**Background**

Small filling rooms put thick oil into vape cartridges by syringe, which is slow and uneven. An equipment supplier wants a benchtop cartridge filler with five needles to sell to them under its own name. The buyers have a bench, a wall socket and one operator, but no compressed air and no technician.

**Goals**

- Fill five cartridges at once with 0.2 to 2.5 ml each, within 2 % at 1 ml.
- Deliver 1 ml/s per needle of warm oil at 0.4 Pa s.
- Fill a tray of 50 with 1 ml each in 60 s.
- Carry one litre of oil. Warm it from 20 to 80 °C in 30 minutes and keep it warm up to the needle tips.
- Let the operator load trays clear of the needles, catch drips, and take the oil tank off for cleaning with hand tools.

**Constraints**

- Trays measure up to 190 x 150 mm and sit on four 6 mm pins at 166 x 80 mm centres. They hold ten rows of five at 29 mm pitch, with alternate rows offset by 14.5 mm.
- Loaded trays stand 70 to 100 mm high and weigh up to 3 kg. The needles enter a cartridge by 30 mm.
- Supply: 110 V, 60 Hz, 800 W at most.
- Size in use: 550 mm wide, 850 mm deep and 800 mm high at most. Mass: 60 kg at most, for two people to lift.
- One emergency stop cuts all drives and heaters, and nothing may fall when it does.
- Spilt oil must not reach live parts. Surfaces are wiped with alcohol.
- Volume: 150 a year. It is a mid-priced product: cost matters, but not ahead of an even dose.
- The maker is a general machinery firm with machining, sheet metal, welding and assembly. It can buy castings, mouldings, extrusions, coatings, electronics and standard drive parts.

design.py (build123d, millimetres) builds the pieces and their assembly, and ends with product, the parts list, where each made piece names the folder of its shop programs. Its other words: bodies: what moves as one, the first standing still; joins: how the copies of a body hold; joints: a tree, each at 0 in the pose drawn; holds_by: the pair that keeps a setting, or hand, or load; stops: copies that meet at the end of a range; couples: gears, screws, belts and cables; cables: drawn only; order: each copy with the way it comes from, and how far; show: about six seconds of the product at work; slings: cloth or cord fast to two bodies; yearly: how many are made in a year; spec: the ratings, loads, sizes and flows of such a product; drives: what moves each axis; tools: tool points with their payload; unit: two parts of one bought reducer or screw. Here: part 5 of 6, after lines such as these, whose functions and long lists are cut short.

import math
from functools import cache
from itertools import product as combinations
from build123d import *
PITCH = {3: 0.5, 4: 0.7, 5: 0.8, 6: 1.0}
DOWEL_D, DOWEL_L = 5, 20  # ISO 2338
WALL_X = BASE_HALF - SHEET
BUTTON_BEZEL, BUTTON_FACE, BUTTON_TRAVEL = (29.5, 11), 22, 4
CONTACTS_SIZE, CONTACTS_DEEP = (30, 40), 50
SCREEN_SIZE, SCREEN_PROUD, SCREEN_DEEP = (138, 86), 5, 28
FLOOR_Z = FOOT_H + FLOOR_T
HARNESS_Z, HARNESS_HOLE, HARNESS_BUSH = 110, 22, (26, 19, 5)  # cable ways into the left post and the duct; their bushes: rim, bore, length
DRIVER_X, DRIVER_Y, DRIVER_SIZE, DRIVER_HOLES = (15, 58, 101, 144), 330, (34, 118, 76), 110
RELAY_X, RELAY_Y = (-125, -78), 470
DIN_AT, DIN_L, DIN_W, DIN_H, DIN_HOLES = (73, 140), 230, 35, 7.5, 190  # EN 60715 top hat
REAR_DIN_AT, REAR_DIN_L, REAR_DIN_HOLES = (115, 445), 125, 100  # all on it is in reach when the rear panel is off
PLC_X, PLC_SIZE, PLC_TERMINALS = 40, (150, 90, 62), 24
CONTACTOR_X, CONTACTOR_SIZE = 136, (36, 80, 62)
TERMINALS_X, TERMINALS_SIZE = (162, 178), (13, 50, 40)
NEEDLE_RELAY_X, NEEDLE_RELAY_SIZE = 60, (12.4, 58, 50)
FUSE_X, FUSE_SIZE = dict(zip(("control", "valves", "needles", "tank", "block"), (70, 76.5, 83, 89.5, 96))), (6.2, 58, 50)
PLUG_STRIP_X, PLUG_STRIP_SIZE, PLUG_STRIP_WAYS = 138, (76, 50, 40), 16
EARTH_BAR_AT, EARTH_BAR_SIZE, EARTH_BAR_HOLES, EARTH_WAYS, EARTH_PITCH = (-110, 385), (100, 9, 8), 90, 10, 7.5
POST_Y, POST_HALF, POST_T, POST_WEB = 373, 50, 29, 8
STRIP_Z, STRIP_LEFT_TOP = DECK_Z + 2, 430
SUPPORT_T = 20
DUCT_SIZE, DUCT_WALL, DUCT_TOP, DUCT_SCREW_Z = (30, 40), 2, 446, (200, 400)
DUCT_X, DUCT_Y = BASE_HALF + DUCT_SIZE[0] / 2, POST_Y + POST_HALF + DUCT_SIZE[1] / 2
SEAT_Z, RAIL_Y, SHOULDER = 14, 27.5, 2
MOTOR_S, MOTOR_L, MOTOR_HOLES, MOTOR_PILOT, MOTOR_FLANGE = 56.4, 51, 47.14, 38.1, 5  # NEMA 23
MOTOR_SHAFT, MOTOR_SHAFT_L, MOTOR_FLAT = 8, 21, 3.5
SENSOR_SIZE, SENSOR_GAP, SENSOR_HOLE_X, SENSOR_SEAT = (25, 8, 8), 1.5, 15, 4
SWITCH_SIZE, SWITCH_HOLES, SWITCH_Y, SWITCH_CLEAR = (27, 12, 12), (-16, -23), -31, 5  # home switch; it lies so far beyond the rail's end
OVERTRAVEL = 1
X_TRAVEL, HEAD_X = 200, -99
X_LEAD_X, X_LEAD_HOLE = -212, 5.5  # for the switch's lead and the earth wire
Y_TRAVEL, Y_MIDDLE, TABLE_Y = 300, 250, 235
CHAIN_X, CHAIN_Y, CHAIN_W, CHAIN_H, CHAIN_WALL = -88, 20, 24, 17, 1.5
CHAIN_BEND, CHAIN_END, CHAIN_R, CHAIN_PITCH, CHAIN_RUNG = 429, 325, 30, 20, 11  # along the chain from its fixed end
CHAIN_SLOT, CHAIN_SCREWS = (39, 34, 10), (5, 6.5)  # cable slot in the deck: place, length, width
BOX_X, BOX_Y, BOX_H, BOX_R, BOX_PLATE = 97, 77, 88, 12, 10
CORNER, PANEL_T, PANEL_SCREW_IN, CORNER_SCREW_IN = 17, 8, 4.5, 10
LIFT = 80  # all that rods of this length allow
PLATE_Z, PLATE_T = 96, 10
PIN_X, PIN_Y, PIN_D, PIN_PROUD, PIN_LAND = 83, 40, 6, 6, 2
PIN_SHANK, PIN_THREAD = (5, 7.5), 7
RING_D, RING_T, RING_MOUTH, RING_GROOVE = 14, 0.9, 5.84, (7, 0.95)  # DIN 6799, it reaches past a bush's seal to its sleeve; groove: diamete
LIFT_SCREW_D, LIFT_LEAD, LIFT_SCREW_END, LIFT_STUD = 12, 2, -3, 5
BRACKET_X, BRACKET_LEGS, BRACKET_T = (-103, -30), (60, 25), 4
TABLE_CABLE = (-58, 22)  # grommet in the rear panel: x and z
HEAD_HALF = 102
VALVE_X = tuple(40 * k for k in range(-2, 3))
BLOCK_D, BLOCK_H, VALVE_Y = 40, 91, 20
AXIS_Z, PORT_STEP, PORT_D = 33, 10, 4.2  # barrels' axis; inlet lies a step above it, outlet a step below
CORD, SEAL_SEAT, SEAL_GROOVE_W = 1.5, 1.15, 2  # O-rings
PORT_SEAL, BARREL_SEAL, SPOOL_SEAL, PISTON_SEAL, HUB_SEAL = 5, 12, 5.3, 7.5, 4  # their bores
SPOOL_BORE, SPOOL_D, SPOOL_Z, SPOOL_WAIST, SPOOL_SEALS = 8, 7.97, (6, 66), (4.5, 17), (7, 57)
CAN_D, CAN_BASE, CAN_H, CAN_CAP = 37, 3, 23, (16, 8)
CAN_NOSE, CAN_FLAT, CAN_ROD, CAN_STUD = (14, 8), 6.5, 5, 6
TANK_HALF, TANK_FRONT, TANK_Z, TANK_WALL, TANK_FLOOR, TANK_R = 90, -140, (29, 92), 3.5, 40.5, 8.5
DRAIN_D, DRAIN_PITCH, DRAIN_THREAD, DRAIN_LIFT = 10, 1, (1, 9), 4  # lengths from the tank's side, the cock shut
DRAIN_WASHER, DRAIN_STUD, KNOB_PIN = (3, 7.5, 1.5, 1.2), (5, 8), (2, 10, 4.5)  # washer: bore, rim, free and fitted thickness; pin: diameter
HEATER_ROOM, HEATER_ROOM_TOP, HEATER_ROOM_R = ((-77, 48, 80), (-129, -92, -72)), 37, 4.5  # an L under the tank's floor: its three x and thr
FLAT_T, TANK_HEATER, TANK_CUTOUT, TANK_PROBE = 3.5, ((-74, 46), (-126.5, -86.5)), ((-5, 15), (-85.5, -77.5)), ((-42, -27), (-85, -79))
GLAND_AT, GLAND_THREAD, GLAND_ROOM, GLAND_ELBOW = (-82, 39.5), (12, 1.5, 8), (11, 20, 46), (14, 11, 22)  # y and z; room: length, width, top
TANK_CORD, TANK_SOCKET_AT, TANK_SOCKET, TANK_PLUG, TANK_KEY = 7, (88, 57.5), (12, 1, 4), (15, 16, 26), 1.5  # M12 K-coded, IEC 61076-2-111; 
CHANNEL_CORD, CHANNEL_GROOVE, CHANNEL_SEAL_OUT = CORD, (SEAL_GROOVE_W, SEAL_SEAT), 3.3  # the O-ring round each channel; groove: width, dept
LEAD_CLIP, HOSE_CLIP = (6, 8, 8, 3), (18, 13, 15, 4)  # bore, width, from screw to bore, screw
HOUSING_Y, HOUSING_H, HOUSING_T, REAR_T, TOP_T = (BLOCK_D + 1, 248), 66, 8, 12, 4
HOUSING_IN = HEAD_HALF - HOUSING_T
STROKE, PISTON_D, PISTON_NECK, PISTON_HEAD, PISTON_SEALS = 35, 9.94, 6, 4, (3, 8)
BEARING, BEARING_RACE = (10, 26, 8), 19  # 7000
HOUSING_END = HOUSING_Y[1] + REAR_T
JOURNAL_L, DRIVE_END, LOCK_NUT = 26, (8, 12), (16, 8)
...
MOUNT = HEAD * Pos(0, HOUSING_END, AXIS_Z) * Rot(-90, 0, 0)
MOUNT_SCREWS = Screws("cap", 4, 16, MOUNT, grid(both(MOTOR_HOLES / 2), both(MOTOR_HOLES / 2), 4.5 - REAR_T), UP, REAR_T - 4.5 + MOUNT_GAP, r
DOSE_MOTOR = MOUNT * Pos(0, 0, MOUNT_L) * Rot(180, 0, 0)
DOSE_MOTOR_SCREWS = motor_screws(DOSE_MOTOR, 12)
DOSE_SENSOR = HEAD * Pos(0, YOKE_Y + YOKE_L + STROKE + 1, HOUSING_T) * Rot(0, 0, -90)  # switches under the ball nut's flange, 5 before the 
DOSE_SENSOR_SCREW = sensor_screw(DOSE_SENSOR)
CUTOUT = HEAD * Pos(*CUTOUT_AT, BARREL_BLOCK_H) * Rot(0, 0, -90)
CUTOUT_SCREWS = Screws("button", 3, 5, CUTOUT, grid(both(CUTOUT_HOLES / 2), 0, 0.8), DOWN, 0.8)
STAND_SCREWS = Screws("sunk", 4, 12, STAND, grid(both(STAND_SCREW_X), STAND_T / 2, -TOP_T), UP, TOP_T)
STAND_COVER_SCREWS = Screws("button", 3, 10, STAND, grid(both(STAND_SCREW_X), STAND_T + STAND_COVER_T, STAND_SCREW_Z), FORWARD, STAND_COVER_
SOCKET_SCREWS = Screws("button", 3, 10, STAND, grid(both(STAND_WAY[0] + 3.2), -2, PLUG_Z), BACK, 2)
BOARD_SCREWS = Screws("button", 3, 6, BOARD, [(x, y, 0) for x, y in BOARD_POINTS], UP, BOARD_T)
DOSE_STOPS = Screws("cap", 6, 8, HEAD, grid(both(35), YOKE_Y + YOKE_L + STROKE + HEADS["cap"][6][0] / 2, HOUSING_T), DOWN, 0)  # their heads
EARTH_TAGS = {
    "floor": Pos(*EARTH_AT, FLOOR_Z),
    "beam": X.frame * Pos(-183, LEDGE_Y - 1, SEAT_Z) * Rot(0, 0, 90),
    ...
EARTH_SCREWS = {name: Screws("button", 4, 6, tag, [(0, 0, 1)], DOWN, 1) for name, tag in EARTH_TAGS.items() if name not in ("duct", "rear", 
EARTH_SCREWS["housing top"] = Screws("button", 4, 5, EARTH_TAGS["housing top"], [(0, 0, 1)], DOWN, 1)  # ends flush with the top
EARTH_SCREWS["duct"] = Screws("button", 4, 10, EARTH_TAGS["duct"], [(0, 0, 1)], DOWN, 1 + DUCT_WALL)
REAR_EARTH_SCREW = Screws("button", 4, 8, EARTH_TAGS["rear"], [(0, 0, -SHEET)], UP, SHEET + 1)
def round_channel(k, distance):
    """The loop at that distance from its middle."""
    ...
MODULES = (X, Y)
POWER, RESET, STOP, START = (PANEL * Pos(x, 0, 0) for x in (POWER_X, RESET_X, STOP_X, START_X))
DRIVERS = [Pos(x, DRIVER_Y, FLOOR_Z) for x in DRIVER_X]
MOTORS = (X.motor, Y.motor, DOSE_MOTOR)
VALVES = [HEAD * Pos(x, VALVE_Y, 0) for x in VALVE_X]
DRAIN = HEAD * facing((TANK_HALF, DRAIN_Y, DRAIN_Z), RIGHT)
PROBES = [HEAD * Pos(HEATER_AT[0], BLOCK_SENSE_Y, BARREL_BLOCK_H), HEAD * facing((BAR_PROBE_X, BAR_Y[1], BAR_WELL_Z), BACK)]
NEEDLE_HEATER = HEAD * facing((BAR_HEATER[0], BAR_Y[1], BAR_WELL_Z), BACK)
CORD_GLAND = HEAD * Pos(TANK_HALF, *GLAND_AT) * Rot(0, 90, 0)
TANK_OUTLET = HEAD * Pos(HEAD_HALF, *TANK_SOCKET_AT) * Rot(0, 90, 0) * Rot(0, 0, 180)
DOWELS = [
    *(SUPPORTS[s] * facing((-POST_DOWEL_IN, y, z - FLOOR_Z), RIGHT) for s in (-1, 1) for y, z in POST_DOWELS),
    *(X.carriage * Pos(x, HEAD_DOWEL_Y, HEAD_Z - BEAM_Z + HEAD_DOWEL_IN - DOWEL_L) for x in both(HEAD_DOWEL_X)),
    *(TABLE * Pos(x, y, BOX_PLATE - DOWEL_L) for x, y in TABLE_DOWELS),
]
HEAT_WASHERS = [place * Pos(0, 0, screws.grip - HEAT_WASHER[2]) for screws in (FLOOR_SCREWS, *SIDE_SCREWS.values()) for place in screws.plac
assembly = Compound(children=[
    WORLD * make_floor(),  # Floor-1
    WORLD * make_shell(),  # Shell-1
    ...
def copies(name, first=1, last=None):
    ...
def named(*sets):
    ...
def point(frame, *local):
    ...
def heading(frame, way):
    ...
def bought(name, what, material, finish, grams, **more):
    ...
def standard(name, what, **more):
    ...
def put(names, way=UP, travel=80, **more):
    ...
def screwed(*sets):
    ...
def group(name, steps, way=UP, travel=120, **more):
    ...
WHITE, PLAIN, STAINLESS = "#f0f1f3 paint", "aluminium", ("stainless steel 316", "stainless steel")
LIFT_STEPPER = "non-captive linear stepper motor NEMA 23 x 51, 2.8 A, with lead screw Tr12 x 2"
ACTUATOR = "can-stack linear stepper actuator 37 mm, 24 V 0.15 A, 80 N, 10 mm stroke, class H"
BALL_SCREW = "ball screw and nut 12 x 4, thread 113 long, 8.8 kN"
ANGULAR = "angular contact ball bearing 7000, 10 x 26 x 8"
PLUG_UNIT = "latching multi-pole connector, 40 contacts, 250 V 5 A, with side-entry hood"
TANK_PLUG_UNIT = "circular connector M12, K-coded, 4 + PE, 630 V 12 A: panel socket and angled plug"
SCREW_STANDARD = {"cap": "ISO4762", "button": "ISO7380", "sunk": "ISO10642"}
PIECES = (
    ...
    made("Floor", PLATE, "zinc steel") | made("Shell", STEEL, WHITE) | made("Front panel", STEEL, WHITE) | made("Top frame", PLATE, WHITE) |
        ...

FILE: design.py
    | bought("Lift bush", "flanged linear ball bush 8 x 15 x 24", "steel", "steel", 37)
    | bought("Lift motor case", LIFT_STEPPER, "steel", "black paint", 580)
    | bought("Lift motor rotor", LIFT_STEPPER, "bronze", "brass", 90) | bought("Lift screw", LIFT_STEPPER, "stainless steel 303", "stainless steel", 75, threads=[thread(True, 5, PITCH[5], (0, 0, PLATE_Z), (0, 0, PLATE_Z + LIFT_STUD))])
    | standard("Snap ring", f"DIN6799 {RING_GROOVE[0]}", flexible=True)
    | bought("Lift flag", "steel spacer 10 x 25 for M5", "steel", "zinc steel", 11)
    | bought("Actuator can", ACTUATOR, "steel", "stainless steel", 105)
    | bought("Actuator cap", ACTUATOR, "pps", "black plastic", 3)
    | bought("Actuator rod", ACTUATOR, "stainless steel 303", "stainless steel", 6, threads=[thread(True, 3, PITCH[3], (0, 0, SPOOL_Z[1] - BLOCK_H), (0, 0, SPOOL_Z[1] - BLOCK_H - CAN_STUD))])
    | bought("Drain washer", "tap washer 3 x 7.5 x 1.5, FKM", "rubber FKM", "black rubber", 0.1)
    | bought("Drain spout", "stainless tube 6 x 0.5, 10 long", *STAINLESS, 0.7)
    | bought("Ball knob", "ball knob 16, with a plain steel bush 5 and a cross hole", "bakelite", "black plastic", 4)
    | bought("Knob pin", f"spring pin ISO 8752, {KNOB_PIN[0]} x {KNOB_PIN[1]}", "stainless spring steel 301", "stainless steel", 0.2)
    | bought("Tray pin", f"bullet-nosed locating pin {PIN_D}, with a shank {PIN_SHANK[0]} tapped M3", "stainless steel 420", "stainless steel", 1.9,
             threads=[thread(False, 3, PITCH[3], (0, 0, -PIN_SHANK[1]), (0, 0, PIN_THREAD - PIN_SHANK[1]))])
    | bought("Needle", "dispensing needle 1.5 x 57, stainless, with flat hub", *STAINLESS, 2)
    | bought("Heater", "cartridge heater 6.5 x 30 with flange, 110 V 75 W", "stainless steel 304", "stainless steel", 7)
    | bought("Tank heater", "mica heating plate 120 x 40 in a steel sheath, 110 V 300 W", "stainless steel 304", "stainless steel", 60)
    | bought("Tank cut-out", "flat bimetal thermal cut-out 150 C, self-holding, insulated, 250 V 6 A", "pps", "white plastic", 2)
    | bought("Tank probe", "flat Pt100 surface temperature sensor, insulated", "ceramic", "white plastic", 1)
    | bought("Heater pad", "silicone sponge sheet 3.5 thick, 200 C", "silicone foam", "red rubber", 10)
    | bought("Cord gland", "elbow cable gland M12 x 1.5 with strain relief, for a 7 mm cord", "brass", "nickel", 22, threads=[thread(True, *GLAND_THREAD[:2], (0, 0, 0), (0, 0, -GLAND_THREAD[2]))])
    | bought("Tank socket", TANK_PLUG_UNIT, "brass", "nickel", 8, threads=[thread(True, *TANK_SOCKET[:2], (0, 0, 0), (0, 0, -HOUSING_T))]) | bought("Tank plug", TANK_PLUG_UNIT, "pa66", "black plastic", 14)
    | bought("Lead clip", "lined P-clip 6", "stainless steel 304", "stainless steel", 2) | bought("Hose clip", "lined P-clip 18", "stainless steel 304", "stainless steel", 8)
    | bought("Needle heater", "cartridge heater 6 x 15, 24 V 40 W, with a sheathed lead", "stainless steel 304", "stainless steel", 4)
    | bought("Temperature probe", "Pt100 temperature sensor, screw-in M4", "stainless steel 304", "stainless steel", 2, threads=[thread(True, 4, PITCH[4], (0, 0, 0), (0, 0, -8))])
    | bought("Thermal cut-out", "bimetal thermal cut-out 150 C, manual reset, 250 V 10 A", "ceramic", "white plastic", 6)
    | bought("Yoke bush", "long linear ball bush 10 x 19 x 55", "steel", "steel", 62)
    | bought("Ball nut", BALL_SCREW, "steel", "steel", 130) | bought("Ball screw", BALL_SCREW, "steel", "steel", 115, threads=[thread(True, BEARING[0], 1, (0, 0, BEARING[2] - 1), (0, 0, JOURNAL_L - BEARING[2]))])
    | bought("Bearing inner ring", ANGULAR, "bearing steel 100Cr6", "steel", 9) | bought("Bearing outer ring", ANGULAR, "bearing steel 100Cr6", "steel", 10)
    | bought("Bearing lock nut", "self-locking bearing nut M10 x 1", "steel", "blackened steel", 9, threads=[thread(False, BEARING[0], 1, (0, 0, 0), (0, 0, LOCK_NUT[1]))])
    | bought("Coupling", "slit shaft coupling 20 x 25, bores 8, 2 N m", "aluminium", PLAIN, 16, threads=[thread(False, 4, PITCH[4], (0, -MOTOR_SHAFT / 2, z), (0, -COUPLING[0] / 2, z)) for z in COUPLING_SCREWS])
    | bought("Hose gland", "conduit holder for 30 x 40 tube, locks an 18 mm corrugated hose", "pa6", "black plastic", 14, threads=HOSE_GLAND_SCREW.threads(Pos(DUCT_X, DUCT_Y, DUCT_TOP), 7.5))
    | bought("Heat washer", "insulating washer 4.3 x 12 x 3, glass-epoxy G11", "FR4", "#b9b274 plastic", 0.6)
    | bought("Grommet", "rubber grommet for a 12 mm hole", "silicone", "black rubber", 1)
    | bought("Standoff", "hexagon standoff M3 x 10, male and female, brass", "brass", "nickel", 2, threads=[thread(False, 3, PITCH[3], (0, 0, 0), (0, 0, 6)), thread(True, 3, PITCH[3], (0, 0, STANDOFF_L), (0, 0, STANDOFF_L + TOP_T))])
    | bought("Head socket", PLUG_UNIT, "pa6", "black plastic", 25) | bought("Head plug", PLUG_UNIT, "pa6", "#3a3b40 plastic", 60)
    | standard("Clinch nut M6", "CLINCH M6") | standard("Clinch nut M4", "CLINCH M4") | standard("Nut M4", "ISO4032 M4") | standard("Nut M3", "ISO4032 M3") | standard("Washer M4", "ISO7089 M4")
    | standard("Dowel", f"ISO2338 {DOWEL_D}x{DOWEL_L}") | standard("Well plug", "ISO4026 M5x6") | standard("Set screw M3", "ISO4026 M3x3") | standard("Set screw M4", "ISO4026 M4x6")
)
for seal, seal_bore in (("Spool seal", SPOOL_SEAL), ("Drain seal", SPOOL_SEAL), ("Piston seal", PISTON_SEAL)):  # these slide
    PIECES |= standard(seal, f"ORING {seal_bore}x{CORD}", material="rubber FKM", finish="brown rubber")
for seal, seal_bore in (("Port seal", PORT_SEAL), ("Hub seal", HUB_SEAL), ("Barrel seal", BARREL_SEAL)):
    PIECES |= standard(seal, f"ORING {seal_bore}x{CORD}", material="silicone", finish="red rubber")
for seal, k in (("Middle", 2), ("Inner", 3), ("Outer", 4)):
    seal_bore = round(round_channel(k, CHANNEL_SEAL_OUT).length / math.pi - CHANNEL_CORD)
    PIECES |= bought(f"{seal} channel seal", f"silicone O-ring, bore {seal_bore}, cord {CHANNEL_CORD}, laid in a long groove", "silicone", "red rubber", 0.3)
CHANNEL_SEALS = ["Middle channel seal-1", *copies("Inner channel seal", 1, 2), *copies("Outer channel seal", 1, 2)]
for screws in Screws.sets:
    PIECES |= standard(screws.piece, f"{SCREW_STANDARD[screws.size[0]]} M{screws.d}x{screws.length}", finish="stainless steel")


def carried_by(module, k):
    """What travels with the k-th module's carriage."""
    return [*copies("Ball carriage", 4 * k - 3, 4 * k), f"Belt block-{k}", f"Belt clamp plate-{k}", *copies("Bumper", 2 * k - 1, 2 * k), f"Switch flag-{k}", *copies("Dowel", 2 * k + 3, 2 * k + 4),
            *named(module.runner_screws, module.hanger_screws, module.clamp_screws, module.flag_screws)]


def tag(name):
    return f"Earth tag-{list(EARTH_TAGS).index(name) + 1}"


def earthing(*names):
    return [copy for name in names for copy in (tag(name), *EARTH_SCREWS[name].names)]


UNDER_TANK = ["Tank heater-1", "Tank cut-out-1", "Tank probe-1"]
BODIES = {
    "frame": ["Floor-1"],

    "head": [
        "X carriage-1", *carried_by(X, 1), *copies("Thermal spacer", 1, 2), "Valve block-1", *copies("Actuator can", 1, 5), *copies("Actuator cap", 1, 5), *copies("Port seal", 1, 10),
        "Tank-1", "Lid gasket-1", "Lid-1", "Lid knob-1", "Drain spout-1", "Well plug-1", "Manifold-1", *CHANNEL_SEALS, "Manifold cover-1",
        "Hub plate-1", "Needle bar-1", *copies("Needle", 1, 5), *copies("Hub seal", 1, 5), *copies("Heater", 1, 2), "Needle heater-1", "Set screw M3-1", *copies("Set screw M4", 5, 9),
        *UNDER_TANK, "Heater pad-1", "Heater cover-1", "Cord gland-1", "Tank socket-1", "Tank plug-1", *copies("Lead clip", 1, 2), "Hose clip-1",
        *copies("Temperature probe", 1, 2), "Barrel block-1", "Thermal cut-out-1", *copies("Barrel", 1, 5), *copies("Barrel seal", 1, 5), *copies("Guide rod", 1, 2),
        *copies("Bearing outer ring", 1, 2), "Motor mount-1", "Stepper case-3", "Housing floor-1", "Housing left-1", "Housing right-1", "Housing rear-1", "Housing top-1",
        "Grommet-1", "Valve board-1", *copies("Standoff", 1, 4), "Plug stand-1", "Stand cover-1", "Head socket-1", "Head plug-1", "Dose switch-1",
        *copies("Heat washer", 1, len(HEAT_WASHERS)), *earthing("block", "housing", "housing top", "tank"),
        *named(HEAD_SCREWS, TANK_SCREWS, MANIFOLD_SCREWS, MANIFOLD_COVER_SCREWS, BAR_SCREWS, BARREL_SCREWS, FLOOR_SCREWS, *SIDE_SCREWS.values(), REAR_PLATE_SCREWS, TOP_SCREWS,
               MOUNT_SCREWS, DOSE_MOTOR_SCREWS, DOSE_SENSOR_SCREW, CUTOUT_SCREWS, STAND_SCREWS, STAND_COVER_SCREWS, SOCKET_SCREWS, BOARD_SCREWS, DOSE_STOPS,
               TANK_TOP_SCREWS, HEATER_COVER_SCREWS, DRAIN_STOP, *HEATER_SCREWS, *LEAD_CLIP_SCREWS, HOSE_CLIP_SCREW),
    ],
    "table": [
        "Y carriage-1", *carried_by(Y, 2), "Box bottom-1", "Box top-1", *copies("Box corner", 1, 4), "Box front-1", "Box rear-1", *copies("Box side", 1, 2), *copies("Lift bush", 1, 4),
        "Lift motor case-1", *copies("Bumper", 5, 6), "Lift switch-1", *earthing("table"), "Grommet-2", "Tray bracket-1", "Shelf-1", "Drip tray-1",
        *named(TABLE_SCREWS, *CORNER_SCREWS.values(), *PANEL_SCREWS.values(), BUSH_SCREWS, LIFT_MOTOR_SCREWS, LIFT_SENSOR_SCREW, BRACKET_SCREWS, SHELF_SCREWS, CHAIN_TOP_SCREWS),
    ],
    "lift": ["Fixture plate-1", "Lift screw-1", *copies("Lift rod", 1, 4), *copies("Snap ring", 1, 2), "Lift flag-1", *copies("Tray pin", 1, 4), *named(ROD_SCREWS, PIN_SCREWS, LIFT_FLAG_SCREW)],
    "lift rotor": ["Lift motor rotor-1"],
    "yoke": ["Yoke-1", "Comb-1", *copies("Piston", 1, 5), *copies("Piston seal", 1, 10), *copies("Yoke bush", 1, 2), "Ball nut-1", *named(COMB_SCREWS, NUT_SCREWS)],
    "dose screw": ["Ball screw-1", *copies("Bearing inner ring", 1, 2), "Bearing lock nut-1", "Coupling-1", *copies("Set screw M4", 3, 4), "Stepper shaft-3"],
    "fan": ["Fan rotor-1"],
    "drain": ["Drain plug-1", "Drain washer-1", "Drain seal-1", "Ball knob-1", "Knob pin-1"],
    "power": ["Power switch button-1"], "reset": ["Reset button-1"], "stop": ["Stop button head-1"], "start": ["Start button-1"],
    **{f"{axis} pulley": [f"Stepper shaft-{k}", f"Pulley-{k}", f"Set screw M4-{k}"] for k, axis in ((1, "x"), (2, "y"))},
    **{f"{axis} idler": [f"Idler wheel-{k}"] for k, axis in ((1, "x"), (2, "y"))},
    **{f"spool {k}": [f"Spool-{k}", f"Actuator rod-{k}", *copies("Spool seal", 2 * k - 1, 2 * k), SPOOL_SCREWS.names[k - 1]] for k in range(1, 6)},
}

X_RANGE = [side * (X_TRAVEL / 2 + OVERTRAVEL) - HEAD_X for side in (-1, 1)]
Y_RANGE = [side * (Y_TRAVEL / 2 + OVERTRAVEL) + Y_MIDDLE - TABLE_Y for side in (-1, 1)]
DRAIN_TURN = 360 * DRAIN_LIFT / DRAIN_PITCH


def slide(name, on, moves, frame, way, limits):
    return {"name": name, "type": "slide", "on": on, "moves": moves, "at": point(frame, 0, 0, 0), "axis": list(way), "range": limits}


def spindle(name, on, frame):
    return {"name": name, "type": "hinge", "on": on, "moves": name, "at": point(frame, 0, 0, 0), "axis": heading(frame, UP)}


def module_steps(module, k, axis, channel, *on_carriage):
    """A belt module, from its profile to its carriage."""
    along, across = heading(module.frame, RIGHT), heading(module.frame, BACK)
    runners = copies("Ball carriage", 4 * k - 3, 4 * k)
    return [
        put(channel), put(copies(f"{axis} rail", 1, 2)), *screwed(module.rail_screws), put(runners[:2], along, 450), put(runners[2:], along, 400),
        put(f"Home switch-{k}"), *screwed(module.switch_screws),
        *group(f"{axis} motor", [put([f"Stepper case-{k}", f"Stepper shaft-{k}"]), put(f"Pulley-{k}", UP, 30), put(f"Set screw M4-{k}", across, 12)], DOWN, 40),
        *screwed(module.motor_screws), put(f"Idler slide-{k}"), *screwed(module.slide_screws), put([f"Idler sleeve-{k}", f"Idler wheel-{k}"]), *screwed(module.idler_screw),
        {"put": [f"{axis} belt-1"], "in_place": "wound"},  # laid over both wheels; the jack screw tensions it, and then the slide's screws are tightened
        put(copies("Stop sleeve", 2 * k - 1, 2 * k)), *screwed(module.stop_screws),
        *group(f"{axis} slide", [put(f"{axis} carriage-1"), put(f"Bumper-{2 * k - 1}", heading(module.frame, LEFT), 15), put(f"Bumper-{2 * k}", along, 15),
                                 *on_carriage, put(f"Switch flag-{k}", heading(module.frame, LEFT), 15), *screwed(module.flag_screws),
                                 *group(f"{axis} clamp", [put(f"Belt block-{k}"), put(f"Belt clamp plate-{k}", heading(module.frame, FORWARD), 15), *screwed(module.clamp_screws)], DOWN, 40),
                                 *screwed(module.hanger_screws)]),  # the clamp comes down open over the belt, and is tightened through the bed's wall
        *screwed(module.runner_screws),
    ]


def earthed(name):
    return [put(tag(name), EARTH_SCREWS[name].out, 40), *screwed(EARTH_SCREWS[name])]


def valve_steps(k):
    """Spool, upper ring and actuator go in from above as one."""
    return group(f"valve {k}", [put(f"Spool-{k}"), put(f"Spool seal-{2 * k}", UP, 25), put([f"Actuator {part}-{k}" for part in ("can", "cap", "rod")], UP, 20)], UP, 100)


def piston_steps(k):
    return group(f"piston {k}", [put(f"Piston-{k}"), put(f"Piston seal-{2 * k}", FORWARD, 15), put(f"Piston seal-{2 * k - 1}", FORWARD, 10)], FORWARD, 20)


OUT, IN = heading(PANEL, UP), heading(PANEL, DOWN)
ON_REAR_RAIL = ["Needle relay-1", "Control fuse-1", *copies("Head fuse", 1, 2), "Tank fuse-1", "Block fuse-1", "Plug strip-1"]
FLOOR_STEPS = [
    put("Floor-1"), put(copies("Clinch nut M6", 1, 4)), put(copies("Foot", 1, 4), DOWN), *screwed(FOOT_SCREWS), put(copies("Post support", 1, 2)), *screwed(SUPPORT_SCREWS),
    put(["Power supply-1", "Supply terminal cover-1"]), put(copies("Washer M4", 1, 4), DOWN, 10), *screwed(SUPPLY_SCREWS), put(copies("Stepper driver", 1, 4), UP, 100), *screwed(DRIVER_SCREWS),
    *(put([f"Relay {part}-{k}" for part in ("base", "body", "terminals")]) for k in (1, 2)), *screwed(RELAY_SCREWS),
    put("Mounting rail-1"), *screwed(DIN_SCREWS), put(["PLC-1", "Contactor-1", *copies("Terminal block", 1, 2)]),
    put("Rear mounting rail-1"), *screwed(REAR_DIN_SCREWS), put(ON_REAR_RAIL),
    put("Earth bar-1"), *screwed(EARTH_BAR_SCREWS), *earthed("floor"),
]
SHELL_STEPS = [
    put("Shell-1"), put("Front panel-1", OUT), put("Top frame-1"), put(copies("Clinch nut M4", 1, 4), FORWARD, 20), *earthed("shell"), put("Cable bush-2", LEFT, 10),
    put(["Power switch body-1", "Power switch button-1"], OUT, 50), put(["Button barrel-1", "Reset button-1"], OUT, 30), put(["Button barrel-2", "Start button-1"], OUT, 30),
    put(["Stop button body-1", "Stop button head-1"], OUT, 30), put(copies("Switch nut", 1, 4), IN, 45), put([*copies("Button contacts", 1, 2), "Stop button contacts-1"], IN, 15),
    put(["Screen case-1", "Screen frame-1", "Screen glass-1"], OUT, 40), put(copies("Screen clamp", 1, 2), heading(PANEL, BACK), 8), put(copies("Screen clamp", 3, 4), heading(PANEL, FORWARD), 8),
    put(["Fan frame-1", "Fan rotor-1"], RIGHT, 40), put("Fan guard-1", LEFT, 20), *screwed(FAN_SCREWS),
    {"put": copies("Nut M4", 1, 2), "path": [[8, 0, 0], [0, 0, 12]]}, {"put": copies("Nut M4", 3, 4), "path": [[8, 0, 0], [0, 0, -12]]},
]
REAR_STEPS = [put("Rear panel-1"), put(["Mains inlet-1", "Mains rocker-1"], BACK, 45), *screwed(INLET_SCREWS), put(copies("Nut M3", 1, 2), FORWARD, 15),
              *screwed(REAR_EARTH_SCREW), put(tag("rear"), FORWARD, 15), put("Nut M4-5", FORWARD, 15)]
LIFT_STEPS = [put("Fixture plate-1"), put(copies("Tray pin", 1, 4)), *screwed(PIN_SCREWS), put("Lift screw-1", DOWN), put(copies("Lift rod", 1, 4), DOWN), *screwed(ROD_SCREWS),
              put("Lift flag-1", DOWN), *screwed(LIFT_FLAG_SCREW)]
BOX_TOP_STEPS = [
    put("Box top-1"), put(copies("Lift bush", 1, 4)), *screwed(BUSH_SCREWS), put(copies("Bumper", 5, 6)), put(["Lift motor case-1", "Lift motor rotor-1"], DOWN), *screwed(LIFT_MOTOR_SCREWS),
    put("Lift switch-1", DOWN), *screwed(LIFT_SENSOR_SCREW),
    put(copies("Box corner", 1, 4), DOWN), put(["Box front-1", "Box rear-1", *copies("Box side", 1, 2)], DOWN), *screwed(CORNER_SCREWS[DOWN], PANEL_SCREWS[DOWN]),
    *group("fixture", LIFT_STEPS, UP, 140),  # the motor's nut winds the lift screw in
    {"put": copies("Snap ring", 1, 2), "in_place": "opened"},  # on the bench, where the rods' ends stand free
    put("Grommet-2", BACK, 20), put("Tray bracket-1", BACK), *screwed(BRACKET_SCREWS), put("Cable chain-1", DOWN), *screwed(CHAIN_TOP_SCREWS),
    put("Shelf-1"), *screwed(SHELF_SCREWS),
]
Y_STEPS = [
    *module_steps(Y, 2, "Y", "Y bed-1"), *screwed(Y.jack_screw),
    *group("box bottom", [put("Box bottom-1"), put(copies("Dowel", 7, 8), DOWN, 25), *earthed("table")]), *screwed(TABLE_SCREWS),
    *group("box top", BOX_TOP_STEPS), *screwed(CORNER_SCREWS[UP], PANEL_SCREWS[UP]),
]
DECK_STEPS = [
    put("Deck-1"), put("Slot collar-1", UP, 20), *earthed("deck"), put(copies("Saddle", 1, 2), DOWN), *screwed(SADDLE_SCREWS), *group("Y module", Y_STEPS), *screwed(BED_SCREWS, CHAIN_FOOT_SCREWS),
    put("Gutter-1", DOWN, 40), *screwed(*GUTTER_SCREWS), put("Y cover-1", FORWARD, 520), put(copies("End cap", 1, 2)), *screwed(CAP_SCREWS, *Y_COVER_SCREWS),
]
MANIFOLD_STEPS = [
    put("Manifold-1"), put(CHANNEL_SEALS, FORWARD, 20), put("Manifold cover-1", FORWARD, 20), *screwed(MANIFOLD_COVER_SCREWS),
    *group("needles", [put("Needle bar-1"), put(["Needle heater-1", "Temperature probe-2"], BACK, 25), put("Set screw M3-1", DOWN, 15),
                       put("Hub plate-1"), put(copies("Needle", 1, 5)), put(copies("Hub seal", 1, 5), UP, 10)], DOWN, 30), *screwed(BAR_SCREWS),
    put("Lead clip-1", BACK, 20), *screwed(LEAD_CLIP_SCREWS[0]),
]
YOKE_STEPS = [
    put("Yoke-1"), put(copies("Yoke bush", 1, 2), BACK), put(["Ball nut-1", "Ball screw-1"], BACK), *screwed(NUT_SCREWS),
    *(step for k in range(1, 6) for step in piston_steps(k)), put("Comb-1"), *screwed(COMB_SCREWS),
]
THRUST_STEPS = [
    put("Housing rear-1"),
    *group("mount", [put("Motor mount-1"), *(put([f"Bearing inner ring-{k}", f"Bearing outer ring-{k}"], FORWARD, 20) for k in (2, 1))], BACK, 20), *screwed(MOUNT_SCREWS),
]
TOP_STEPS = [
    put("Housing top-1"), *earthed("housing top"), put("Plug stand-1"), *screwed(STAND_SCREWS), put("Head socket-1", FORWARD, 20), *screwed(SOCKET_SCREWS),
    put(copies("Standoff", 1, 4), DOWN, 20), put("Valve board-1", DOWN, 20), *screwed(BOARD_SCREWS), put("Stand cover-1", BACK, 20), *screwed(STAND_COVER_SCREWS),
]
TANK_STEPS = [
    put(copies("Port seal", 1, 10), FORWARD, 10), *group("tank", [put("Tank-1"), put("Drain spout-1", DOWN, 15), put("Well plug-1", LEFT, 20)], FORWARD, 30), *screwed(TANK_SCREWS, TANK_TOP_SCREWS),
    put("Cord gland-1", RIGHT, 15), put(UNDER_TANK, DOWN, 15), *earthed("tank"), put("Heater pad-1", DOWN, 15), put("Heater cover-1", DOWN, 15), *screwed(HEATER_COVER_SCREWS),
    *group("drain", [put("Drain plug-1"), put("Drain seal-1", LEFT, 15), put("Drain washer-1", LEFT, 10), put("Ball knob-1", RIGHT, 15), put("Knob pin-1", heading(DRAIN, BACK), 20)], RIGHT, 35),
    *screwed(DRAIN_STOP),
]
HEAD_STEPS = [
    put("Valve block-1"), *(step for k in range(1, 6) for step in valve_steps(k)), put(copies("Set screw M4", 5, 9), BACK, 20),
    put(copies("Spool seal", 1, 10)[::2], DOWN, 15), *screwed(SPOOL_SCREWS), *TANK_STEPS,
    *group("manifold", MANIFOLD_STEPS, DOWN, 80), *screwed(MANIFOLD_SCREWS), put("Lead clip-2", RIGHT, 20), *screwed(LEAD_CLIP_SCREWS[1]),
    put(copies("Barrel seal", 1, 5), BACK, 10), *group("barrels", [put("Barrel block-1"), put(copies("Barrel", 1, 5), FORWARD)], BACK, 30), *screwed(BARREL_SCREWS),
    put([*copies("Heater", 1, 2), "Temperature probe-1", "Thermal cut-out-1"]), *screwed(*HEATER_SCREWS, CUTOUT_SCREWS), *earthed("block"),
    *group("yoke", YOKE_STEPS, BACK, 70), put(copies("Guide rod", 1, 2), BACK, 230),
    *group("housing floor", [put("Housing floor-1"), put(copies("Heat washer", 1, 8)), put("Dose switch-1"), *screwed(DOSE_SENSOR_SCREW, DOSE_STOPS), *earthed("housing")], DOWN, 40), *screwed(FLOOR_SCREWS),
    *group("left side", [put("Housing left-1"), put("Heat washer-9", RIGHT, 10)], LEFT, 30),
    *group("right side", [put("Housing right-1"), put("Heat washer-10", LEFT, 10), put(["Grommet-1", "Tank socket-1"], RIGHT, 20)], RIGHT, 30), *screwed(*SIDE_SCREWS.values()),
    *group("thrust bearing", THRUST_STEPS, BACK, 60), *screwed(REAR_PLATE_SCREWS), put("Bearing lock nut-1", BACK, 60), put("Coupling-1", BACK, 50),
    put(["Stepper case-3", "Stepper shaft-3"], BACK, 40), *screwed(DOSE_MOTOR_SCREWS), put(copies("Set screw M4", 3, 4), UP, 35),
    *group("housing top", TOP_STEPS), *screwed(TOP_SCREWS), put("Tank plug-1", RIGHT, 15),
]
# Thread locker goes on every screw and stud that moves with an axis, on the set screws, and in the lid's knob.
# Dowels fix posts, head and table; the Y bed is set square to the beam with a gauge before its screws are tightened.
# The base is wired up to the plug strip while it is open. All later cables plug in there from behind, and the rear panel goes on last.
ORDER = [
    *FLOOR_STEPS, *group("shell", SHELL_STEPS, UP, 200), *screwed(*SKIRT_SCREWS), put("Cable bush-1", LEFT, 10), put(copies("Dowel", 1, 2), LEFT, 25), put(copies("Dowel", 3, 4), RIGHT, 25),
    *group("deck", DECK_STEPS), *screwed(DECK_SCREWS, DECK_POST_SCREWS), put("Drip tray-1"),
    put("Left post-1", LEFT), put("Right post-1", RIGHT), *screwed(*POST_SCREWS.values()),
    *group("X module", module_steps(X, 1, "X", "Beam-1", put(copies("Dowel", 5, 6), UP, 25))), *screwed(*BEAM_SCREWS.values(), *BEAM_WALL_SCREWS.values(), X.jack_screw),
    put("Left post cover-1", RIGHT, 25), put("Right post cover-1", LEFT, 25), *screwed(*STRIP_SCREWS.values()), *earthed("beam"), put("Beam cover-1"), *screwed(X_COVER_SCREWS),
    put("Cable duct-1", RIGHT), *screwed(DUCT_SCREWS), put(tag("duct"), DOWN, 30), *screwed(EARTH_SCREWS["duct"]), put("Hose gland-1", UP, 30), *screwed(HOSE_GLAND_SCREW),
    put(copies("Thermal spacer", 1, 2)), *group("head", HEAD_STEPS, UP, 140), *screwed(HEAD_SCREWS), {"put": ["Head plug-1"], "path": [[0, -SOCKET_D - 1, 0], [0, 0, 60]]},
    put("Hose clip-1", RIGHT, 30), *screwed(HOSE_CLIP_SCREW), *group("rear panel", REAR_STEPS, BACK, 50), *screwed(REAR_SCREWS),
    put("Lid gasket-1"), *group("lid", [put("Lid-1"), put("Lid knob-1", UP, 20)], UP, 60),
]


def wire(d, finish, *corners):
    """A cable along corners (body, point), each rounded to three diameters where there is room; it passes a (body, point, way) as it stands."""
    points = [Vector(corner[1]) for corner in corners]
    legs = [b - a for a, b in zip(points, points[1:])]
    stations = []
    for (body, _, *given), p, before, after in zip(corners, points, [legs[0], *legs], [*legs, legs[-1]]):
        cut = min(3.2 * d * math.tan(math.radians(before.get_angle(after) / 2)), 0.48 * before.length, 0.48 * after.length)
        if given or cut <= 0.5:
            stations.append((body, p, Vector(*given) if given else after))
        else:
            stations += [(body, p - before.normalized() * cut, before), (body, p + after.normalized() * cut, after)]
    return {"d": d, "finish": finish, "through": [[body, [round(v, 2) for v in p], [round(v, 3) for v in way.normalized()]] for body, p, way in stations]}


def on(body, frame, *points):
    return [(body, point(frame, *p)) for p in points]


def passing(body, frame, *stations):
    """Points of a curve that hangs free, each with its way."""
    return [(body, point(frame, *p), heading(frame, way)) for p, way in stations]


def terminal(frame, p, way, lead=14):
    """The end of a wire in the base, and the straight piece that leaves it."""
    return on("frame", frame, p, Vector(p) + Vector(way) * lead)


def link(d, finish, start, end, level, *via):
    """A wire in the base: from one terminal to the level of the looms, across, and on to the other end."""
    rise = [[("frame", (x, y, level))] * (abs(z - level) > 12) for x, y, z in (start[-1][1], end[-1][1])]
    return wire(d, finish, *start, *rise[0], *(("frame", (x, y, level)) for x, y in via), *rise[1], *end[::-1])


def rail_terminal(x, size, count, k, way, rail=DIN_AT):
    width, length, height = size
    return terminal(Pos(x, rail[1], FLOOR_Z), ((k - (count - 1) / 2) * (width - 4) / count, way[1] * (length / 2 - 5), DIN_H + 0.55 * height), way, 20)


def plc(k, way):
    return rail_terminal(PLC_X, PLC_SIZE, PLC_TERMINALS, k, way)


def contactor(k, way):
    return rail_terminal(CONTACTOR_X, CONTACTOR_SIZE, 4, k, way)


def distributor(k, way):
    """Live and neutral on one terminal block, plus and minus on the other."""
    return rail_terminal(TERMINALS_X[k // 2], TERMINALS_SIZE, 2, k % 2, way)


def supply(k):
    first = 3 + (POWER_SUPPLY_ENCLOSED_PITCH - POWER_SUPPLY_ENCLOSED_W) / 2
    return terminal(SUPPLY, (POWER_SUPPLY_ENCLOSED_L / 2 - 6, first + k * POWER_SUPPLY_ENCLOSED_PITCH, POWER_SUPPLY_ENCLOSED_H - 11.5), RIGHT, 22)


def relay(k, end, side):
    return terminal(RELAYS[k], (end * SOLID_STATE_RELAY_PITCH / 2, side * SOLID_STATE_RELAY_TY, 17), UP)


def driver(k, y):
    return terminal(DRIVERS[k], (5, y, DRIVER_SIZE[2]), UP)


def inlet(x, y):
    return terminal(INLET, (x, y, -IEC_INLET_SWITCH_BEHIND - IEC_INLET_SWITCH_TAB_L), DOWN)


def contact(place, x, end):
    return terminal(place, (x, end * (CONTACTS_SIZE[1] / 2 - 6), 4 - CONTACTS_DEEP), DOWN, 18)


def motor_lead(body, frame, lead):
    return on(body, frame, MOTOR_SOCKET, Vector(MOTOR_SOCKET) - (0, 0, lead))


def switch_lead(body, frame, lead, size=SENSOR_SIZE):
    return on(body, frame, (-size[0], 0, size[2] / 2), (-size[0] - lead, 0, size[2] / 2))


def earth_lead(body, name, lead=8):
    return on(body, EARTH_TAGS[name], (0, 14, 1.2), (0, 16 + lead, 2))


def earth_way(k):
    return terminal(EARTH_BAR, ((k - (EARTH_WAYS - 1) / 2) * EARTH_PITCH, 0, EARTH_BAR_SIZE[2] / 2), BACK, 20)


def fuse(name, way):
    return rail_terminal(FUSE_X[name], FUSE_SIZE, 1, 0, way, REAR_DIN_AT)


def needle_relay(k, way):
    """Its control lies to the front, its load to the rear."""
    return rail_terminal(NEEDLE_RELAY_X, NEEDLE_RELAY_SIZE, 2, k, way, REAR_DIN_AT)


def strip(name, way):
    """The base's wires end at the front of the plug strip, all others at its rear."""
    return rail_terminal(PLUG_STRIP_X, PLUG_STRIP_SIZE, PLUG_STRIP_WAYS, STRIP_PLUGS.index(name), way, REAR_DIN_AT)


def down_left_post(top, y):
    """From a point under the beam down the left post's channel, and in through the post's support."""
    x = top[0]
    return on("frame", WORLD, (x, top[1], STRIP_LEFT_TOP - 20), (x, POST_Y + y, STRIP_Z), (x, POST_Y + y, HARNESS_Z), (-WALL_X + SUPPORT_T + 16, POST_Y + y, HARNESS_Z))


def through_chain(x):
    """From the table's box through the cable chain, x off its middle, and down through the deck."""
    hole_x, hole_z = TABLE_CABLE[0] + 0.28 * x, TABLE_CABLE[1] + (-1.6 if x else 1.8)
    low, high, bend = CHAIN_H / 2, 2 * CHAIN_R - CHAIN_H / 2, CHAIN_BEND + CHAIN_R - CHAIN_H / 2
    round_bend = [(x, CHAIN_BEND + (bend - CHAIN_BEND) * math.sin(a), CHAIN_R + (high - CHAIN_R) * math.cos(a)) for a in (math.pi * k / 4 for k in (1, 2, 3))]
    return (on("table", TABLE, (hole_x, BOX_Y - PANEL_T - 4, hole_z), (hole_x, BOX_Y + BRACKET_T + 8, hole_z))
            + on("table", CHAIN, (x, CHAIN_END - 5, high), (x, CHAIN_BEND, high))
            + on("frame", CHAIN, *round_bend, (x, CHAIN_BEND, low), (x, CHAIN_SLOT[0] + 70, low), (x / 3, CHAIN_SLOT[0] + 30, low), (x / 3, CHAIN_SLOT[0] + x, low), (x / 3, CHAIN_SLOT[0] + x, -40)))


# The head carries the hose to a clip at its rear; from there it hangs in a free loop behind the beam, below and behind all that the head sweeps.
HOSE = (
    passing("head", STAND, ((PLUG_SIZE[0] / 2 + PLUG_GLAND[1], -SOCKET_D - PLUG_SIZE[2] / 2, PLUG_Z - PLUG_DROP), RIGHT))
    + passing("head", HEAD, ((62, 66, 111), (1, 0.12, -0.08)), ((124, 112, 86), (0.3, 0.8, -0.5)), ((118, 172, 40), (-0.2, 0.8, -0.55)))
    + passing("head", HOSE_HOLD, *(((HOSE_CLIP[2], y, HOSE_D / 2 + 1), BACK) for y in both(HOSE_CLIP[1])))
    + passing("frame", WORLD, ((198, 462, 494), (0.5, -0.55, -0.65)), *(((DUCT_X, DUCT_Y, z), DOWN) for z in (DUCT_TOP + 1, DUCT_TOP - 12)))
)


def through_hose(y):
    """From the head's plug through the hose, down the duct, and in through the shell."""
    return [*HOSE, *on("frame", WORLD, (DUCT_X, DUCT_Y + y, HARNESS_Z), (WALL_X - 16, DUCT_Y + y, HARNESS_Z))]


def from_socket(x):
    """From the socket's back down the stand into the housing."""
    middle = STAND_T - STAND_WAY[1] / 2
    return on("head", STAND, (x, 0, PLUG_Z), (x, middle, PLUG_Z), (x, middle, GROMMET_AT[1] - HOUSING_H - TOP_T))


def to_needle_bar(part, off):
    """A sheathed lead from the housing's grommet through both clips, so far off their middle, to a part in the bar's rear face."""
    (y, z), (_, width, reach, _), out = GROMMET_AT, LEAD_CLIP, LEAD_CLIP[0] / 2 + 1
    return (on("head", HEAD, (HOUSING_IN - 20, y, z + off), (HEAD_HALF + 16, y, z + off), (HEAD_HALF + 10, y - 22, 42 + off), (HEAD_HALF + out + off, 10, 42))
            + on("head", LEAD_CLIPS[1], (reach, 32, out + off)) + on("head", LEAD_CLIPS[0], (reach + off, -2 * width, out), (reach + off, 2 * width, out)) + on("head", part, (0, 0, 18), (0, 0, 2)))

def tank_socket(off):
    return on("head", TANK_OUTLET, (off, 0, -HOUSING_T - 25), (off, 0, -HOUSING_T))


def under_tank(*points):
    """In the heater's room."""
    return on("head", HEAD, *((x, y, HEATER_ROOM_TOP - FLAT_T / 2) for x, y in points))


def from_gland(off):
    """A core of the tank's cord, from the plug through the gland into the heater's room."""
    y = GLAND_AT[0] + off
    cord = [(body, p, [-v for v in way]) for body, p, way in TANK_CORD_WAY[::-1]]
    return (cord + on("head", HEAD, (TANK_HALF + GLAND_ELBOW[1], y, GLAND_AT[1]), (HEATER_ROOM[0][2] - 4, y, GLAND_AT[1]))
            + under_tank((HEATER_ROOM[0][2] - GLAND_ROOM[0] + 2, y + 2 * off)))


def heater_lead(heater, y):
    return on("head", heater, (0, y, 10), (0, y, 2))


def board_plug(k):
    front = -BOARD_SIZE[1] / 2
    return on("head", BOARD, (BOARD_PLUGS[k], front + 3, BOARD_T + 2.5), (BOARD_PLUGS[k], front - 12, BOARD_T + 2.5))


def cutout_tab(end):
    return on("head", CUTOUT, (0, end * 15, 8.8), (0, end * 15, 13))


LIVE, NEUTRAL, EARTH, PLUS, MINUS, GREY, BLACK = (f"{colour} rubber" for colour in ("brown", "blue", "green-yellow", "red", "dark blue", "grey", "black"))
HEATPROOF, HOT_LIVE, HOT_NEUTRAL, HOT_EARTH, HOT_GREY = (f"{colour} silicone" for colour in ("black", "brown", "blue", "green-yellow", "grey"))
POWER_TABS = [terminal(POWER, (x, 0, -37), DOWN) for x in both(5.5)]
FAN_LEADS = [terminal(FAN, (x, -FAN_S / 2, 1.2), (0, -1, 0.3)) for x in both(0.7)]
X_SWITCH_HOLE, X_EARTH_HOLE = (point(X.frame, X_LEAD_X, s * SWITCH_Y, SEAT_Z + 6) for s in (1, -1))
STRIP_PLUGS = ["x", "x home", "y", "y home", "z", "z home", "dose", "signals", "valves", "needles", "minus", None, "tank", "tank return", "block", "block return"]
TO_STRIP = (-45, 400), (-45, 505), (95, 505)  # round the Y motor
TANK_CORD_WAY = (passing("head", CORD_GLAND, ((0, GLAND_ELBOW[2], GLAND_ELBOW[1]), BACK)) + passing("head", HEAD, ((106, -30, 20), (0.2, 0.5, -0.85)), ((114, 3, -2), (0.15, 1, 0)), ((117, 33, 28), (0.05, 0.3, 0.95)))
                 + passing("head", TANK_OUTLET, ((0, TANK_PLUG[2], TANK_PLUG[1]), FORWARD)))

# Supply rails
#   110 V, 8 A: fused inlet > power switch > terminal block > 24 V supply, and through the contactor to the heaters' fuses.
#   Tank, 300 W: 4 A fuse > relay 1 > hose > tank plug > its own 150 C cut-out > heater.  Barrel block, 2 x 75 W: 2 A fuse > relay 2 > hose > 150 C cut-out > heaters.  Each has its own neutral.
#   24 V, always on, behind a 3.15 A fuse: PLC 0.35 A, screen 0.2 A, fan 0.1 A, home switches, contactor coil 0.13 A.
#   24 V, 14.6 A, through the contactor: drivers 1 to 4 (2.8 A a phase, 2 A each from the rail); 2.5 A fuse > hose > valve board (1.5 A); 2.5 A fuse > needle relay > hose > needle heater (1.7 A).
#   Earth: inlet > earth bar > floor, shell, rear panel, deck, supply, duct and post, beam, table, and by the hose to barrel block, housing floor, housing top and tank.
#   The housing's sides and rear, the plug stand and its cover are earthed by their screws, whose seats and threads are masked.
# Drives
#   X: driver 1 > left post.  Y: driver 2.  Lift: driver 3 > cable chain.  Dose: driver 4 > duct, hose and plug.  No brakes and no encoders.
#   Valves: one PLC output (raise) > hose > valve board, whose controller steps the actuators and homes them on their lower stops > one five-core lead to each.
#   At 1 ml/s of warm oil (0.4 Pa s) a needle and its channel take 7 bar: 275 N on the five pistons, and 80 for their rings. The oil ways are rated 20 bar.
#   The dose axis returns to its switch after each tray, where a stall shows as a wrong count.
# The PLC's outputs all sink: the contactor's coil, the relays, the drivers' opto inputs and the valve board's input have their other side on +24 V.
# Inputs of the PLC
#   Home switches of X (left post), Y, lift (chain) and dose (hose); valves ready and three Pt100 (hose); reset, start, and one contact of the stop button.
#   The stop button's other contact lies in series with the contactor's coil: it cuts all drives and heaters.
#   A PLC output at the coil's other end keeps them off until reset is pressed.
# All wires are insulated for the mains. In hose and duct the mains cores share a sheath of their own; outside the housings there is only the tank's sheathed cord.
CABLES = [
    link(2.8, LIVE, inlet(-4, 17.5), POWER_TABS[0], 138, (-150, 440), (-150, 40)),
    link(2.8, LIVE, POWER_TABS[1], distributor(0, FORWARD), 126, (-140, 60), (160, 60)),
    link(2.8, NEUTRAL, inlet(4, 17.5), distributor(1, BACK), 138, (-124, 240), (165, 240)),
    link(2.8, EARTH, inlet(0, -11.5), earth_way(5), 80), link(2.8, EARTH, earth_lead("frame", "floor"), earth_way(0), 70),
    *(link(2.8, EARTH, earth_lead("frame", name), earth_way(k), 80 + 3 * k) for k, name in enumerate(("rear", "shell", "deck"), 1)),
    link(2.8, LIVE, distributor(0, BACK), supply(0), 134, (160, 232), (-40, 232)),
    link(2.8, NEUTRAL, distributor(1, BACK), supply(1), 134, (165, 236), (-44, 236)),
    link(2.8, EARTH, supply(2), earth_way(8), 80),
    link(2.8, LIVE, distributor(0, FORWARD), contactor(3, FORWARD), 104),
    *(link(2.2, LIVE, contactor(3, BACK), fuse(name, FORWARD), 122, (148, 250), (166, 262), (166, 398)) for name in ("tank", "block")),
    *(link(2.2, LIVE, fuse(name, BACK), relay(k, -1, -1), 84 + 4 * k, (FUSE_X[name], 508), (RELAY_X[k] - 12, 508)) for k, name in enumerate(("tank", "block"))),
    *(link(2.2, LIVE, relay(k, -1, 1), strip(name, FORWARD), 82 + 4 * k, (RELAY_X[k] + 14, 415), (-45, 412), (40, 398), (150, 398)) for k, name in enumerate(("tank", "block"))),
    *(link(2.2, NEUTRAL, distributor(1, BACK), strip(name, FORWARD), 130, (170, 395)) for name in ("tank return", "block return")),
    link(2.8, PLUS, supply(6), distributor(2, BACK), 122, (-117, 224), (169, 224)),
    link(2.8, MINUS, supply(3), distributor(3, BACK), 122, (-89, 228), (173, 228)),
    link(2.8, PLUS, distributor(2, FORWARD), contactor(2, FORWARD), 100),
    *(link(2.2, PLUS, contactor(2, BACK), driver(k, 10), 137) for k in range(4)),
    *(link(2.2, MINUS, supply(4 + k // 2), driver(k, 15), 137) for k in range(4)),
    link(2.2, PLUS, distributor(2, BACK), fuse("control", FORWARD), 126, (169, 214), (163, 398)),
    *(link(2.2, PLUS, contactor(2, BACK), fuse(name, FORWARD), 118, (173, 258), (173, 400)) for name in ("valves", "needles")),
    link(2.2, PLUS, fuse("valves", BACK), strip("valves", FORWARD), 102, (105, 480), (105, 405)), link(2.2, PLUS, fuse("needles", BACK), needle_relay(0, BACK), 90),
    link(2.2, PLUS, needle_relay(1, BACK), strip("needles", FORWARD), 106, (109, 476), (109, 405)), link(2.2, MINUS, distributor(3, BACK), strip("minus", FORWARD), 126, (175, 395)),
    link(1.8, PLUS, fuse("control", BACK), plc(23, FORWARD), 122, (36, 470), (36, 66), (105, 66)), link(1.8, MINUS, distributor(3, FORWARD), plc(22, FORWARD), 112),
    link(1.2, PLUS, FAN_LEADS[0], plc(23, FORWARD), 118, (-160, 52), (100, 52)), link(1.2, MINUS, FAN_LEADS[1], plc(22, FORWARD), 118, (-160, 54), (96, 54)),
    link(1.8, PLUS, fuse("control", BACK), contact(STOP, 5, 1), 120, (38, 470), (38, 62)), link(1.8, PLUS, contact(STOP, 5, -1), contactor(0, FORWARD), 100),
    link(1.8, MINUS, contactor(0, BACK), plc(23, BACK), 100),
    *(link(1.8, GREY, contact(place, -5, end), plc(k + (end > 0), FORWARD), 104) for place, k in ((RESET, 0), (STOP, 16), (START, 18)) for end in (-1, 1)),
    link(4, GREY, terminal(PANEL, (-15, 0, 6 - SCREEN_DEEP), DOWN, 24), plc(6, FORWARD), 108),
    *(link(3, GREY, plc(8 + 4 * k, BACK), driver(k, -24), 137) for k in range(4)),
    *(link(1.8, colour, plc(2 * k + (side > 0), BACK), relay(k, 1, side), 118, (-28, 260), (-28, 420)) for k in range(2) for side, colour in ((-1, PLUS), (1, MINUS))),
    *(link(1.8, colour, plc(4 + k, BACK), needle_relay(k, FORWARD), 112, (-12, 260), (-12, 396)) for k, colour in enumerate((PLUS, MINUS))),
    *(link(4, BLACK, driver(k, 30), strip(name, FORWARD), 136) for k, name in enumerate(("x", "y", "z", "dose"))),
    *(link(3, GREY, plc(k, BACK), strip(name, FORWARD), 122, (80, 260), (80, 392)) for k, name in ((6, "x home"), (7, "y home"), (9, "z home"))),
    link(6, GREY, plc(22, BACK), strip("signals", FORWARD), 124, (123, 260), (123, 385)),
    link(4, BLACK, motor_lead("frame", X.motor, 16) + down_left_post(point(X.motor, *MOTOR_SOCKET), 0), strip("x", BACK), 100, *TO_STRIP),
    link(3, GREY, switch_lead("frame", X.switch, 2, SWITCH_SIZE)[:1] + [("frame", X_SWITCH_HOLE)] + down_left_post(X_SWITCH_HOLE, -5), strip("x home", BACK), 104, *TO_STRIP),
    link(2.2, EARTH, earth_lead("frame", "beam", 2) + [("frame", X_EARTH_HOLE)] + down_left_post(X_EARTH_HOLE, 5), earth_way(4), 110),
    link(4, BLACK, motor_lead("frame", Y.motor, 26), strip("y", BACK), 92, TO_STRIP[2]),
    link(3, GREY, switch_lead("frame", Y.switch, 13, SWITCH_SIZE), strip("y home", BACK), 107, TO_STRIP[2]),
    link(4, BLACK, motor_lead("table", LIFT_MOTOR, 20) + on("table", TABLE, (-45, 45, 20)) + through_chain(0), strip("z", BACK), 96, *TO_STRIP),
    link(3, GREY, switch_lead("table", LIFT_SENSOR, 20) + on("table", TABLE, (-52, 36, 30), (-52, 55, 22)) + through_chain(6.4), strip("z home", BACK), 92, *TO_STRIP),
    link(2.2, EARTH, earth_lead("table", "table") + on("table", TABLE, (-59, 48, 22)) + through_chain(-6.4), earth_way(6), 134, (-95, 100)),
    wire(HOSE_D, BLACK, *HOSE),
    *(link(d, colour, through_hose(y), strip(name, BACK), HARNESS_Z, (172, 480)) for d, colour, y, name in (
        (2.2, LIVE, -7, "tank"), (2.2, NEUTRAL, -5, "tank return"), (2.2, LIVE, -3, "block"), (2.2, NEUTRAL, -1, "block return"),
        (4, BLACK, 3, "dose"), (6, GREY, 5.5, "signals"), (2.2, PLUS, 0, "valves"), (2.2, PLUS, 2, "needles"), (2.2, MINUS, 5, "minus"))),
    link(2.2, EARTH, through_hose(1), earth_way(7), HARNESS_Z, (150, 408)),
    link(2.2, EARTH, earth_lead("frame", "duct") + through_hose(-2)[-2:], earth_way(9), HARNESS_Z, (150, 412)),
    wire(2, GREY, *from_socket(-8), *board_plug(0)[::-1]),
    wire(1.5, PLUS, *from_socket(-11), *board_plug(0)[::-1]), wire(1.5, MINUS, *from_socket(-5), *board_plug(0)[::-1]),
    *(wire(3, BLACK, *board_plug(k), *on("head", HEAD, (x, 95, 62), (x, BLOCK_D + 9, 62), (x, BLOCK_D + 9, BLOCK_H + 10), (x, VALVE_Y + CAN_D / 2, BLOCK_H + 10))) for k, x in enumerate(VALVE_X, 1)),
    wire(3, BLACK, *from_socket(-17), *on("head", HEAD, (DOSE_LEAD_AT[0], 118, DOSE_LEAD_AT[1]), (DOSE_LEAD_AT[0], HOUSING_END + 20, DOSE_LEAD_AT[1]), (-36, HOUSING_END + MOUNT_L + MOTOR_L + 10, AXIS_Z)), *motor_lead("head", DOSE_MOTOR, 16)[::-1]),
    wire(3, GREY, *from_socket(-13.5), *on("head", HEAD, (-79, 118, 58), (-79, 242, 58), (-79, 242, 12)), *switch_lead("head", DOSE_SENSOR, 12)[::-1]),
    wire(2, HOT_EARTH, *from_socket(0), *earth_lead("head", "block")[::-1]),
    wire(2, EARTH, *from_socket(-2), *on("head", HEAD, (-88, 114, 58), (-88, 228, 58), (-88, 228, 10)), *earth_lead("head", "housing", 4)[::-1]),
    wire(2, EARTH, *from_socket(-1), *earth_lead("head", "housing top")[::-1]),
    # Barrel block
    wire(1.6, HOT_LIVE, *from_socket(2), *cutout_tab(-1)[::-1]),
    *(wire(1.2, HOT_LIVE, *cutout_tab(1), *on("head", HEAD, (0, CUTOUT_AT[1] + 12, 64)) * (k == 0), *heater_lead(heater, -1)) for k, heater in enumerate(HEATERS)),
    *(wire(1.2, HOT_NEUTRAL, *from_socket(3.5 + 1.5 * k), *heater_lead(heater, 1)) for k, heater in enumerate(HEATERS)),
    wire(2, HOT_GREY, *from_socket(13), *on("head", PROBES[0], (0, 0, 11), (0, 0, 3))),
    # Tank
    *(wire(1.6, colour, *from_socket(6.5 + 1.6 * k), *tank_socket(2 * k - 3)) for k, colour in enumerate((HOT_LIVE, HOT_NEUTRAL, HOT_EARTH, HOT_GREY))),
    wire(TANK_CORD, HEATPROOF, *TANK_CORD_WAY),
    wire(1.4, HOT_LIVE, *from_gland(-2.2), *under_tank((50, -88.6), (47, -84.8), (30, -84.8), (22, -81.5), (TANK_CUTOUT[0][1], -81.5))),
    wire(1.4, HOT_LIVE, *under_tank((TANK_CUTOUT[0][0], -81.5), (-14, -81.5), (-14, TANK_HEATER[1][1]))),
    wire(1.4, HOT_NEUTRAL, *from_gland(2.2), *under_tank((50, -75.4), (36, -75.4), (36, TANK_HEATER[1][1]))),
    wire(1.4, HOT_EARTH, *from_gland(-2.6), *under_tank((50, -89.8)), *earth_lead("head", "tank", 2)[::-1]),
    wire(1.4, HOT_GREY, *from_gland(2.8), *under_tank((-20, -73.6), (-20, -82), (TANK_PROBE[0][1], -82))),
    # Needle bar
    wire(3, HEATPROOF, *from_socket(15), *to_needle_bar(NEEDLE_HEATER, -1.5)), wire(2.5, HEATPROOF, *from_socket(17.5), *to_needle_bar(PROBES[1], 1.5)),
]
VALVE_JOINTS = [f"valve {k}" for k in range(1, 6)]
product = {
    "name": "Five-needle benchtop cartridge filler",
    "yearly": 150,
    "pieces": PIECES,
    "bodies": BODIES,
    "joins": [
        ["Front panel-1", "Shell-1", "weld"], ["Top frame-1", "Shell-1", "weld"],  # TIG; the frame is stitched from below, and all that shows is dressed flush
        *([nut, "Floor-1", "press"] for nut in copies("Clinch nut M6", 1, 4)), *([nut, "Shell-1", "press"] for nut in copies("Clinch nut M4", 1, 4)),
        *([unit, "Mounting rail-1", "snap"] for unit in ("PLC-1", "Contactor-1", *copies("Terminal block", 1, 2))), *([unit, "Rear mounting rail-1", "snap"] for unit in ON_REAR_RAIL),
        *([dowel, holder, "press"] for k, holder in enumerate(("Post support-1", "Post support-2", "X carriage-1", "Box bottom-1")) for dowel in copies("Dowel", 2 * k + 1, 2 * k + 2)),
        ["Drain spout-1", "Tank-1", "press"], ["Knob pin-1", "Drain plug-1", "press"],
        *([part, "Tank-1", "glue"] for part in UNDER_TANK),  # heat-conducting silicone; the cover presses them on through the pad
        *([bush, "Yoke-1", "glue"] for bush in copies("Yoke bush", 1, 2)),  # retaining compound
        ["Screen frame-1", "Screen case-1", "glue"], ["Screen glass-1", "Screen case-1", "glue"], *([clamp, "Screen case-1", "clamp"] for clamp in copies("Screen clamp", 1, 4)),
        *([bush, "Shell-1", "press"] for bush in copies("Cable bush", 1, 2)),
        ["Drip tray-1", "Shelf-1", "rests"], ["Lid-1", "Tank-1", "rests"],
        ["Slot collar-1", "Deck-1", "glue"],  # silicone, which also seals it
    ],
    "joints": [
        slide("x", "frame", "head", X.carriage * Pos(0, 0, SEAT_Z), RIGHT, X_RANGE),
        slide("y", "frame", "table", Y.carriage * Pos(0, 0, SEAT_Z), BACK, Y_RANGE),
        slide("z", "table", "lift", LIFT_MOTOR, UP, [0, LIFT]),
        slide("dose", "head", "yoke", BALL_NUT, BACK, [0, STROKE]),
        *(slide(name, "head", f"spool {k}", VALVES[k - 1], UP, [0, PORT_STEP]) for k, name in enumerate(VALVE_JOINTS, 1)),
        spindle("x pulley", "frame", X.motor), spindle("x idler", "frame", X.idler), spindle("y pulley", "frame", Y.motor), spindle("y idler", "frame", Y.idler),
        spindle("lift rotor", "table", LIFT_MOTOR), spindle("dose screw", "head", MOUNT), spindle("fan", "frame", FAN),
        {"name": "drain", "type": "screw", "on": "head", "moves": "drain", "at": point(DRAIN, 0, 0, 0), "axis": list(RIGHT), "pitch": DRAIN_PITCH, "range": [0, DRAIN_TURN], "holds_by": ["Drain seal-1", "Tank-1"]},
        *(slide(name, "frame", name, place, IN, [0, BUTTON_TRAVEL]) for name, place in (("power", POWER), ("reset", RESET), ("stop", STOP), ("start", START))),
    ],
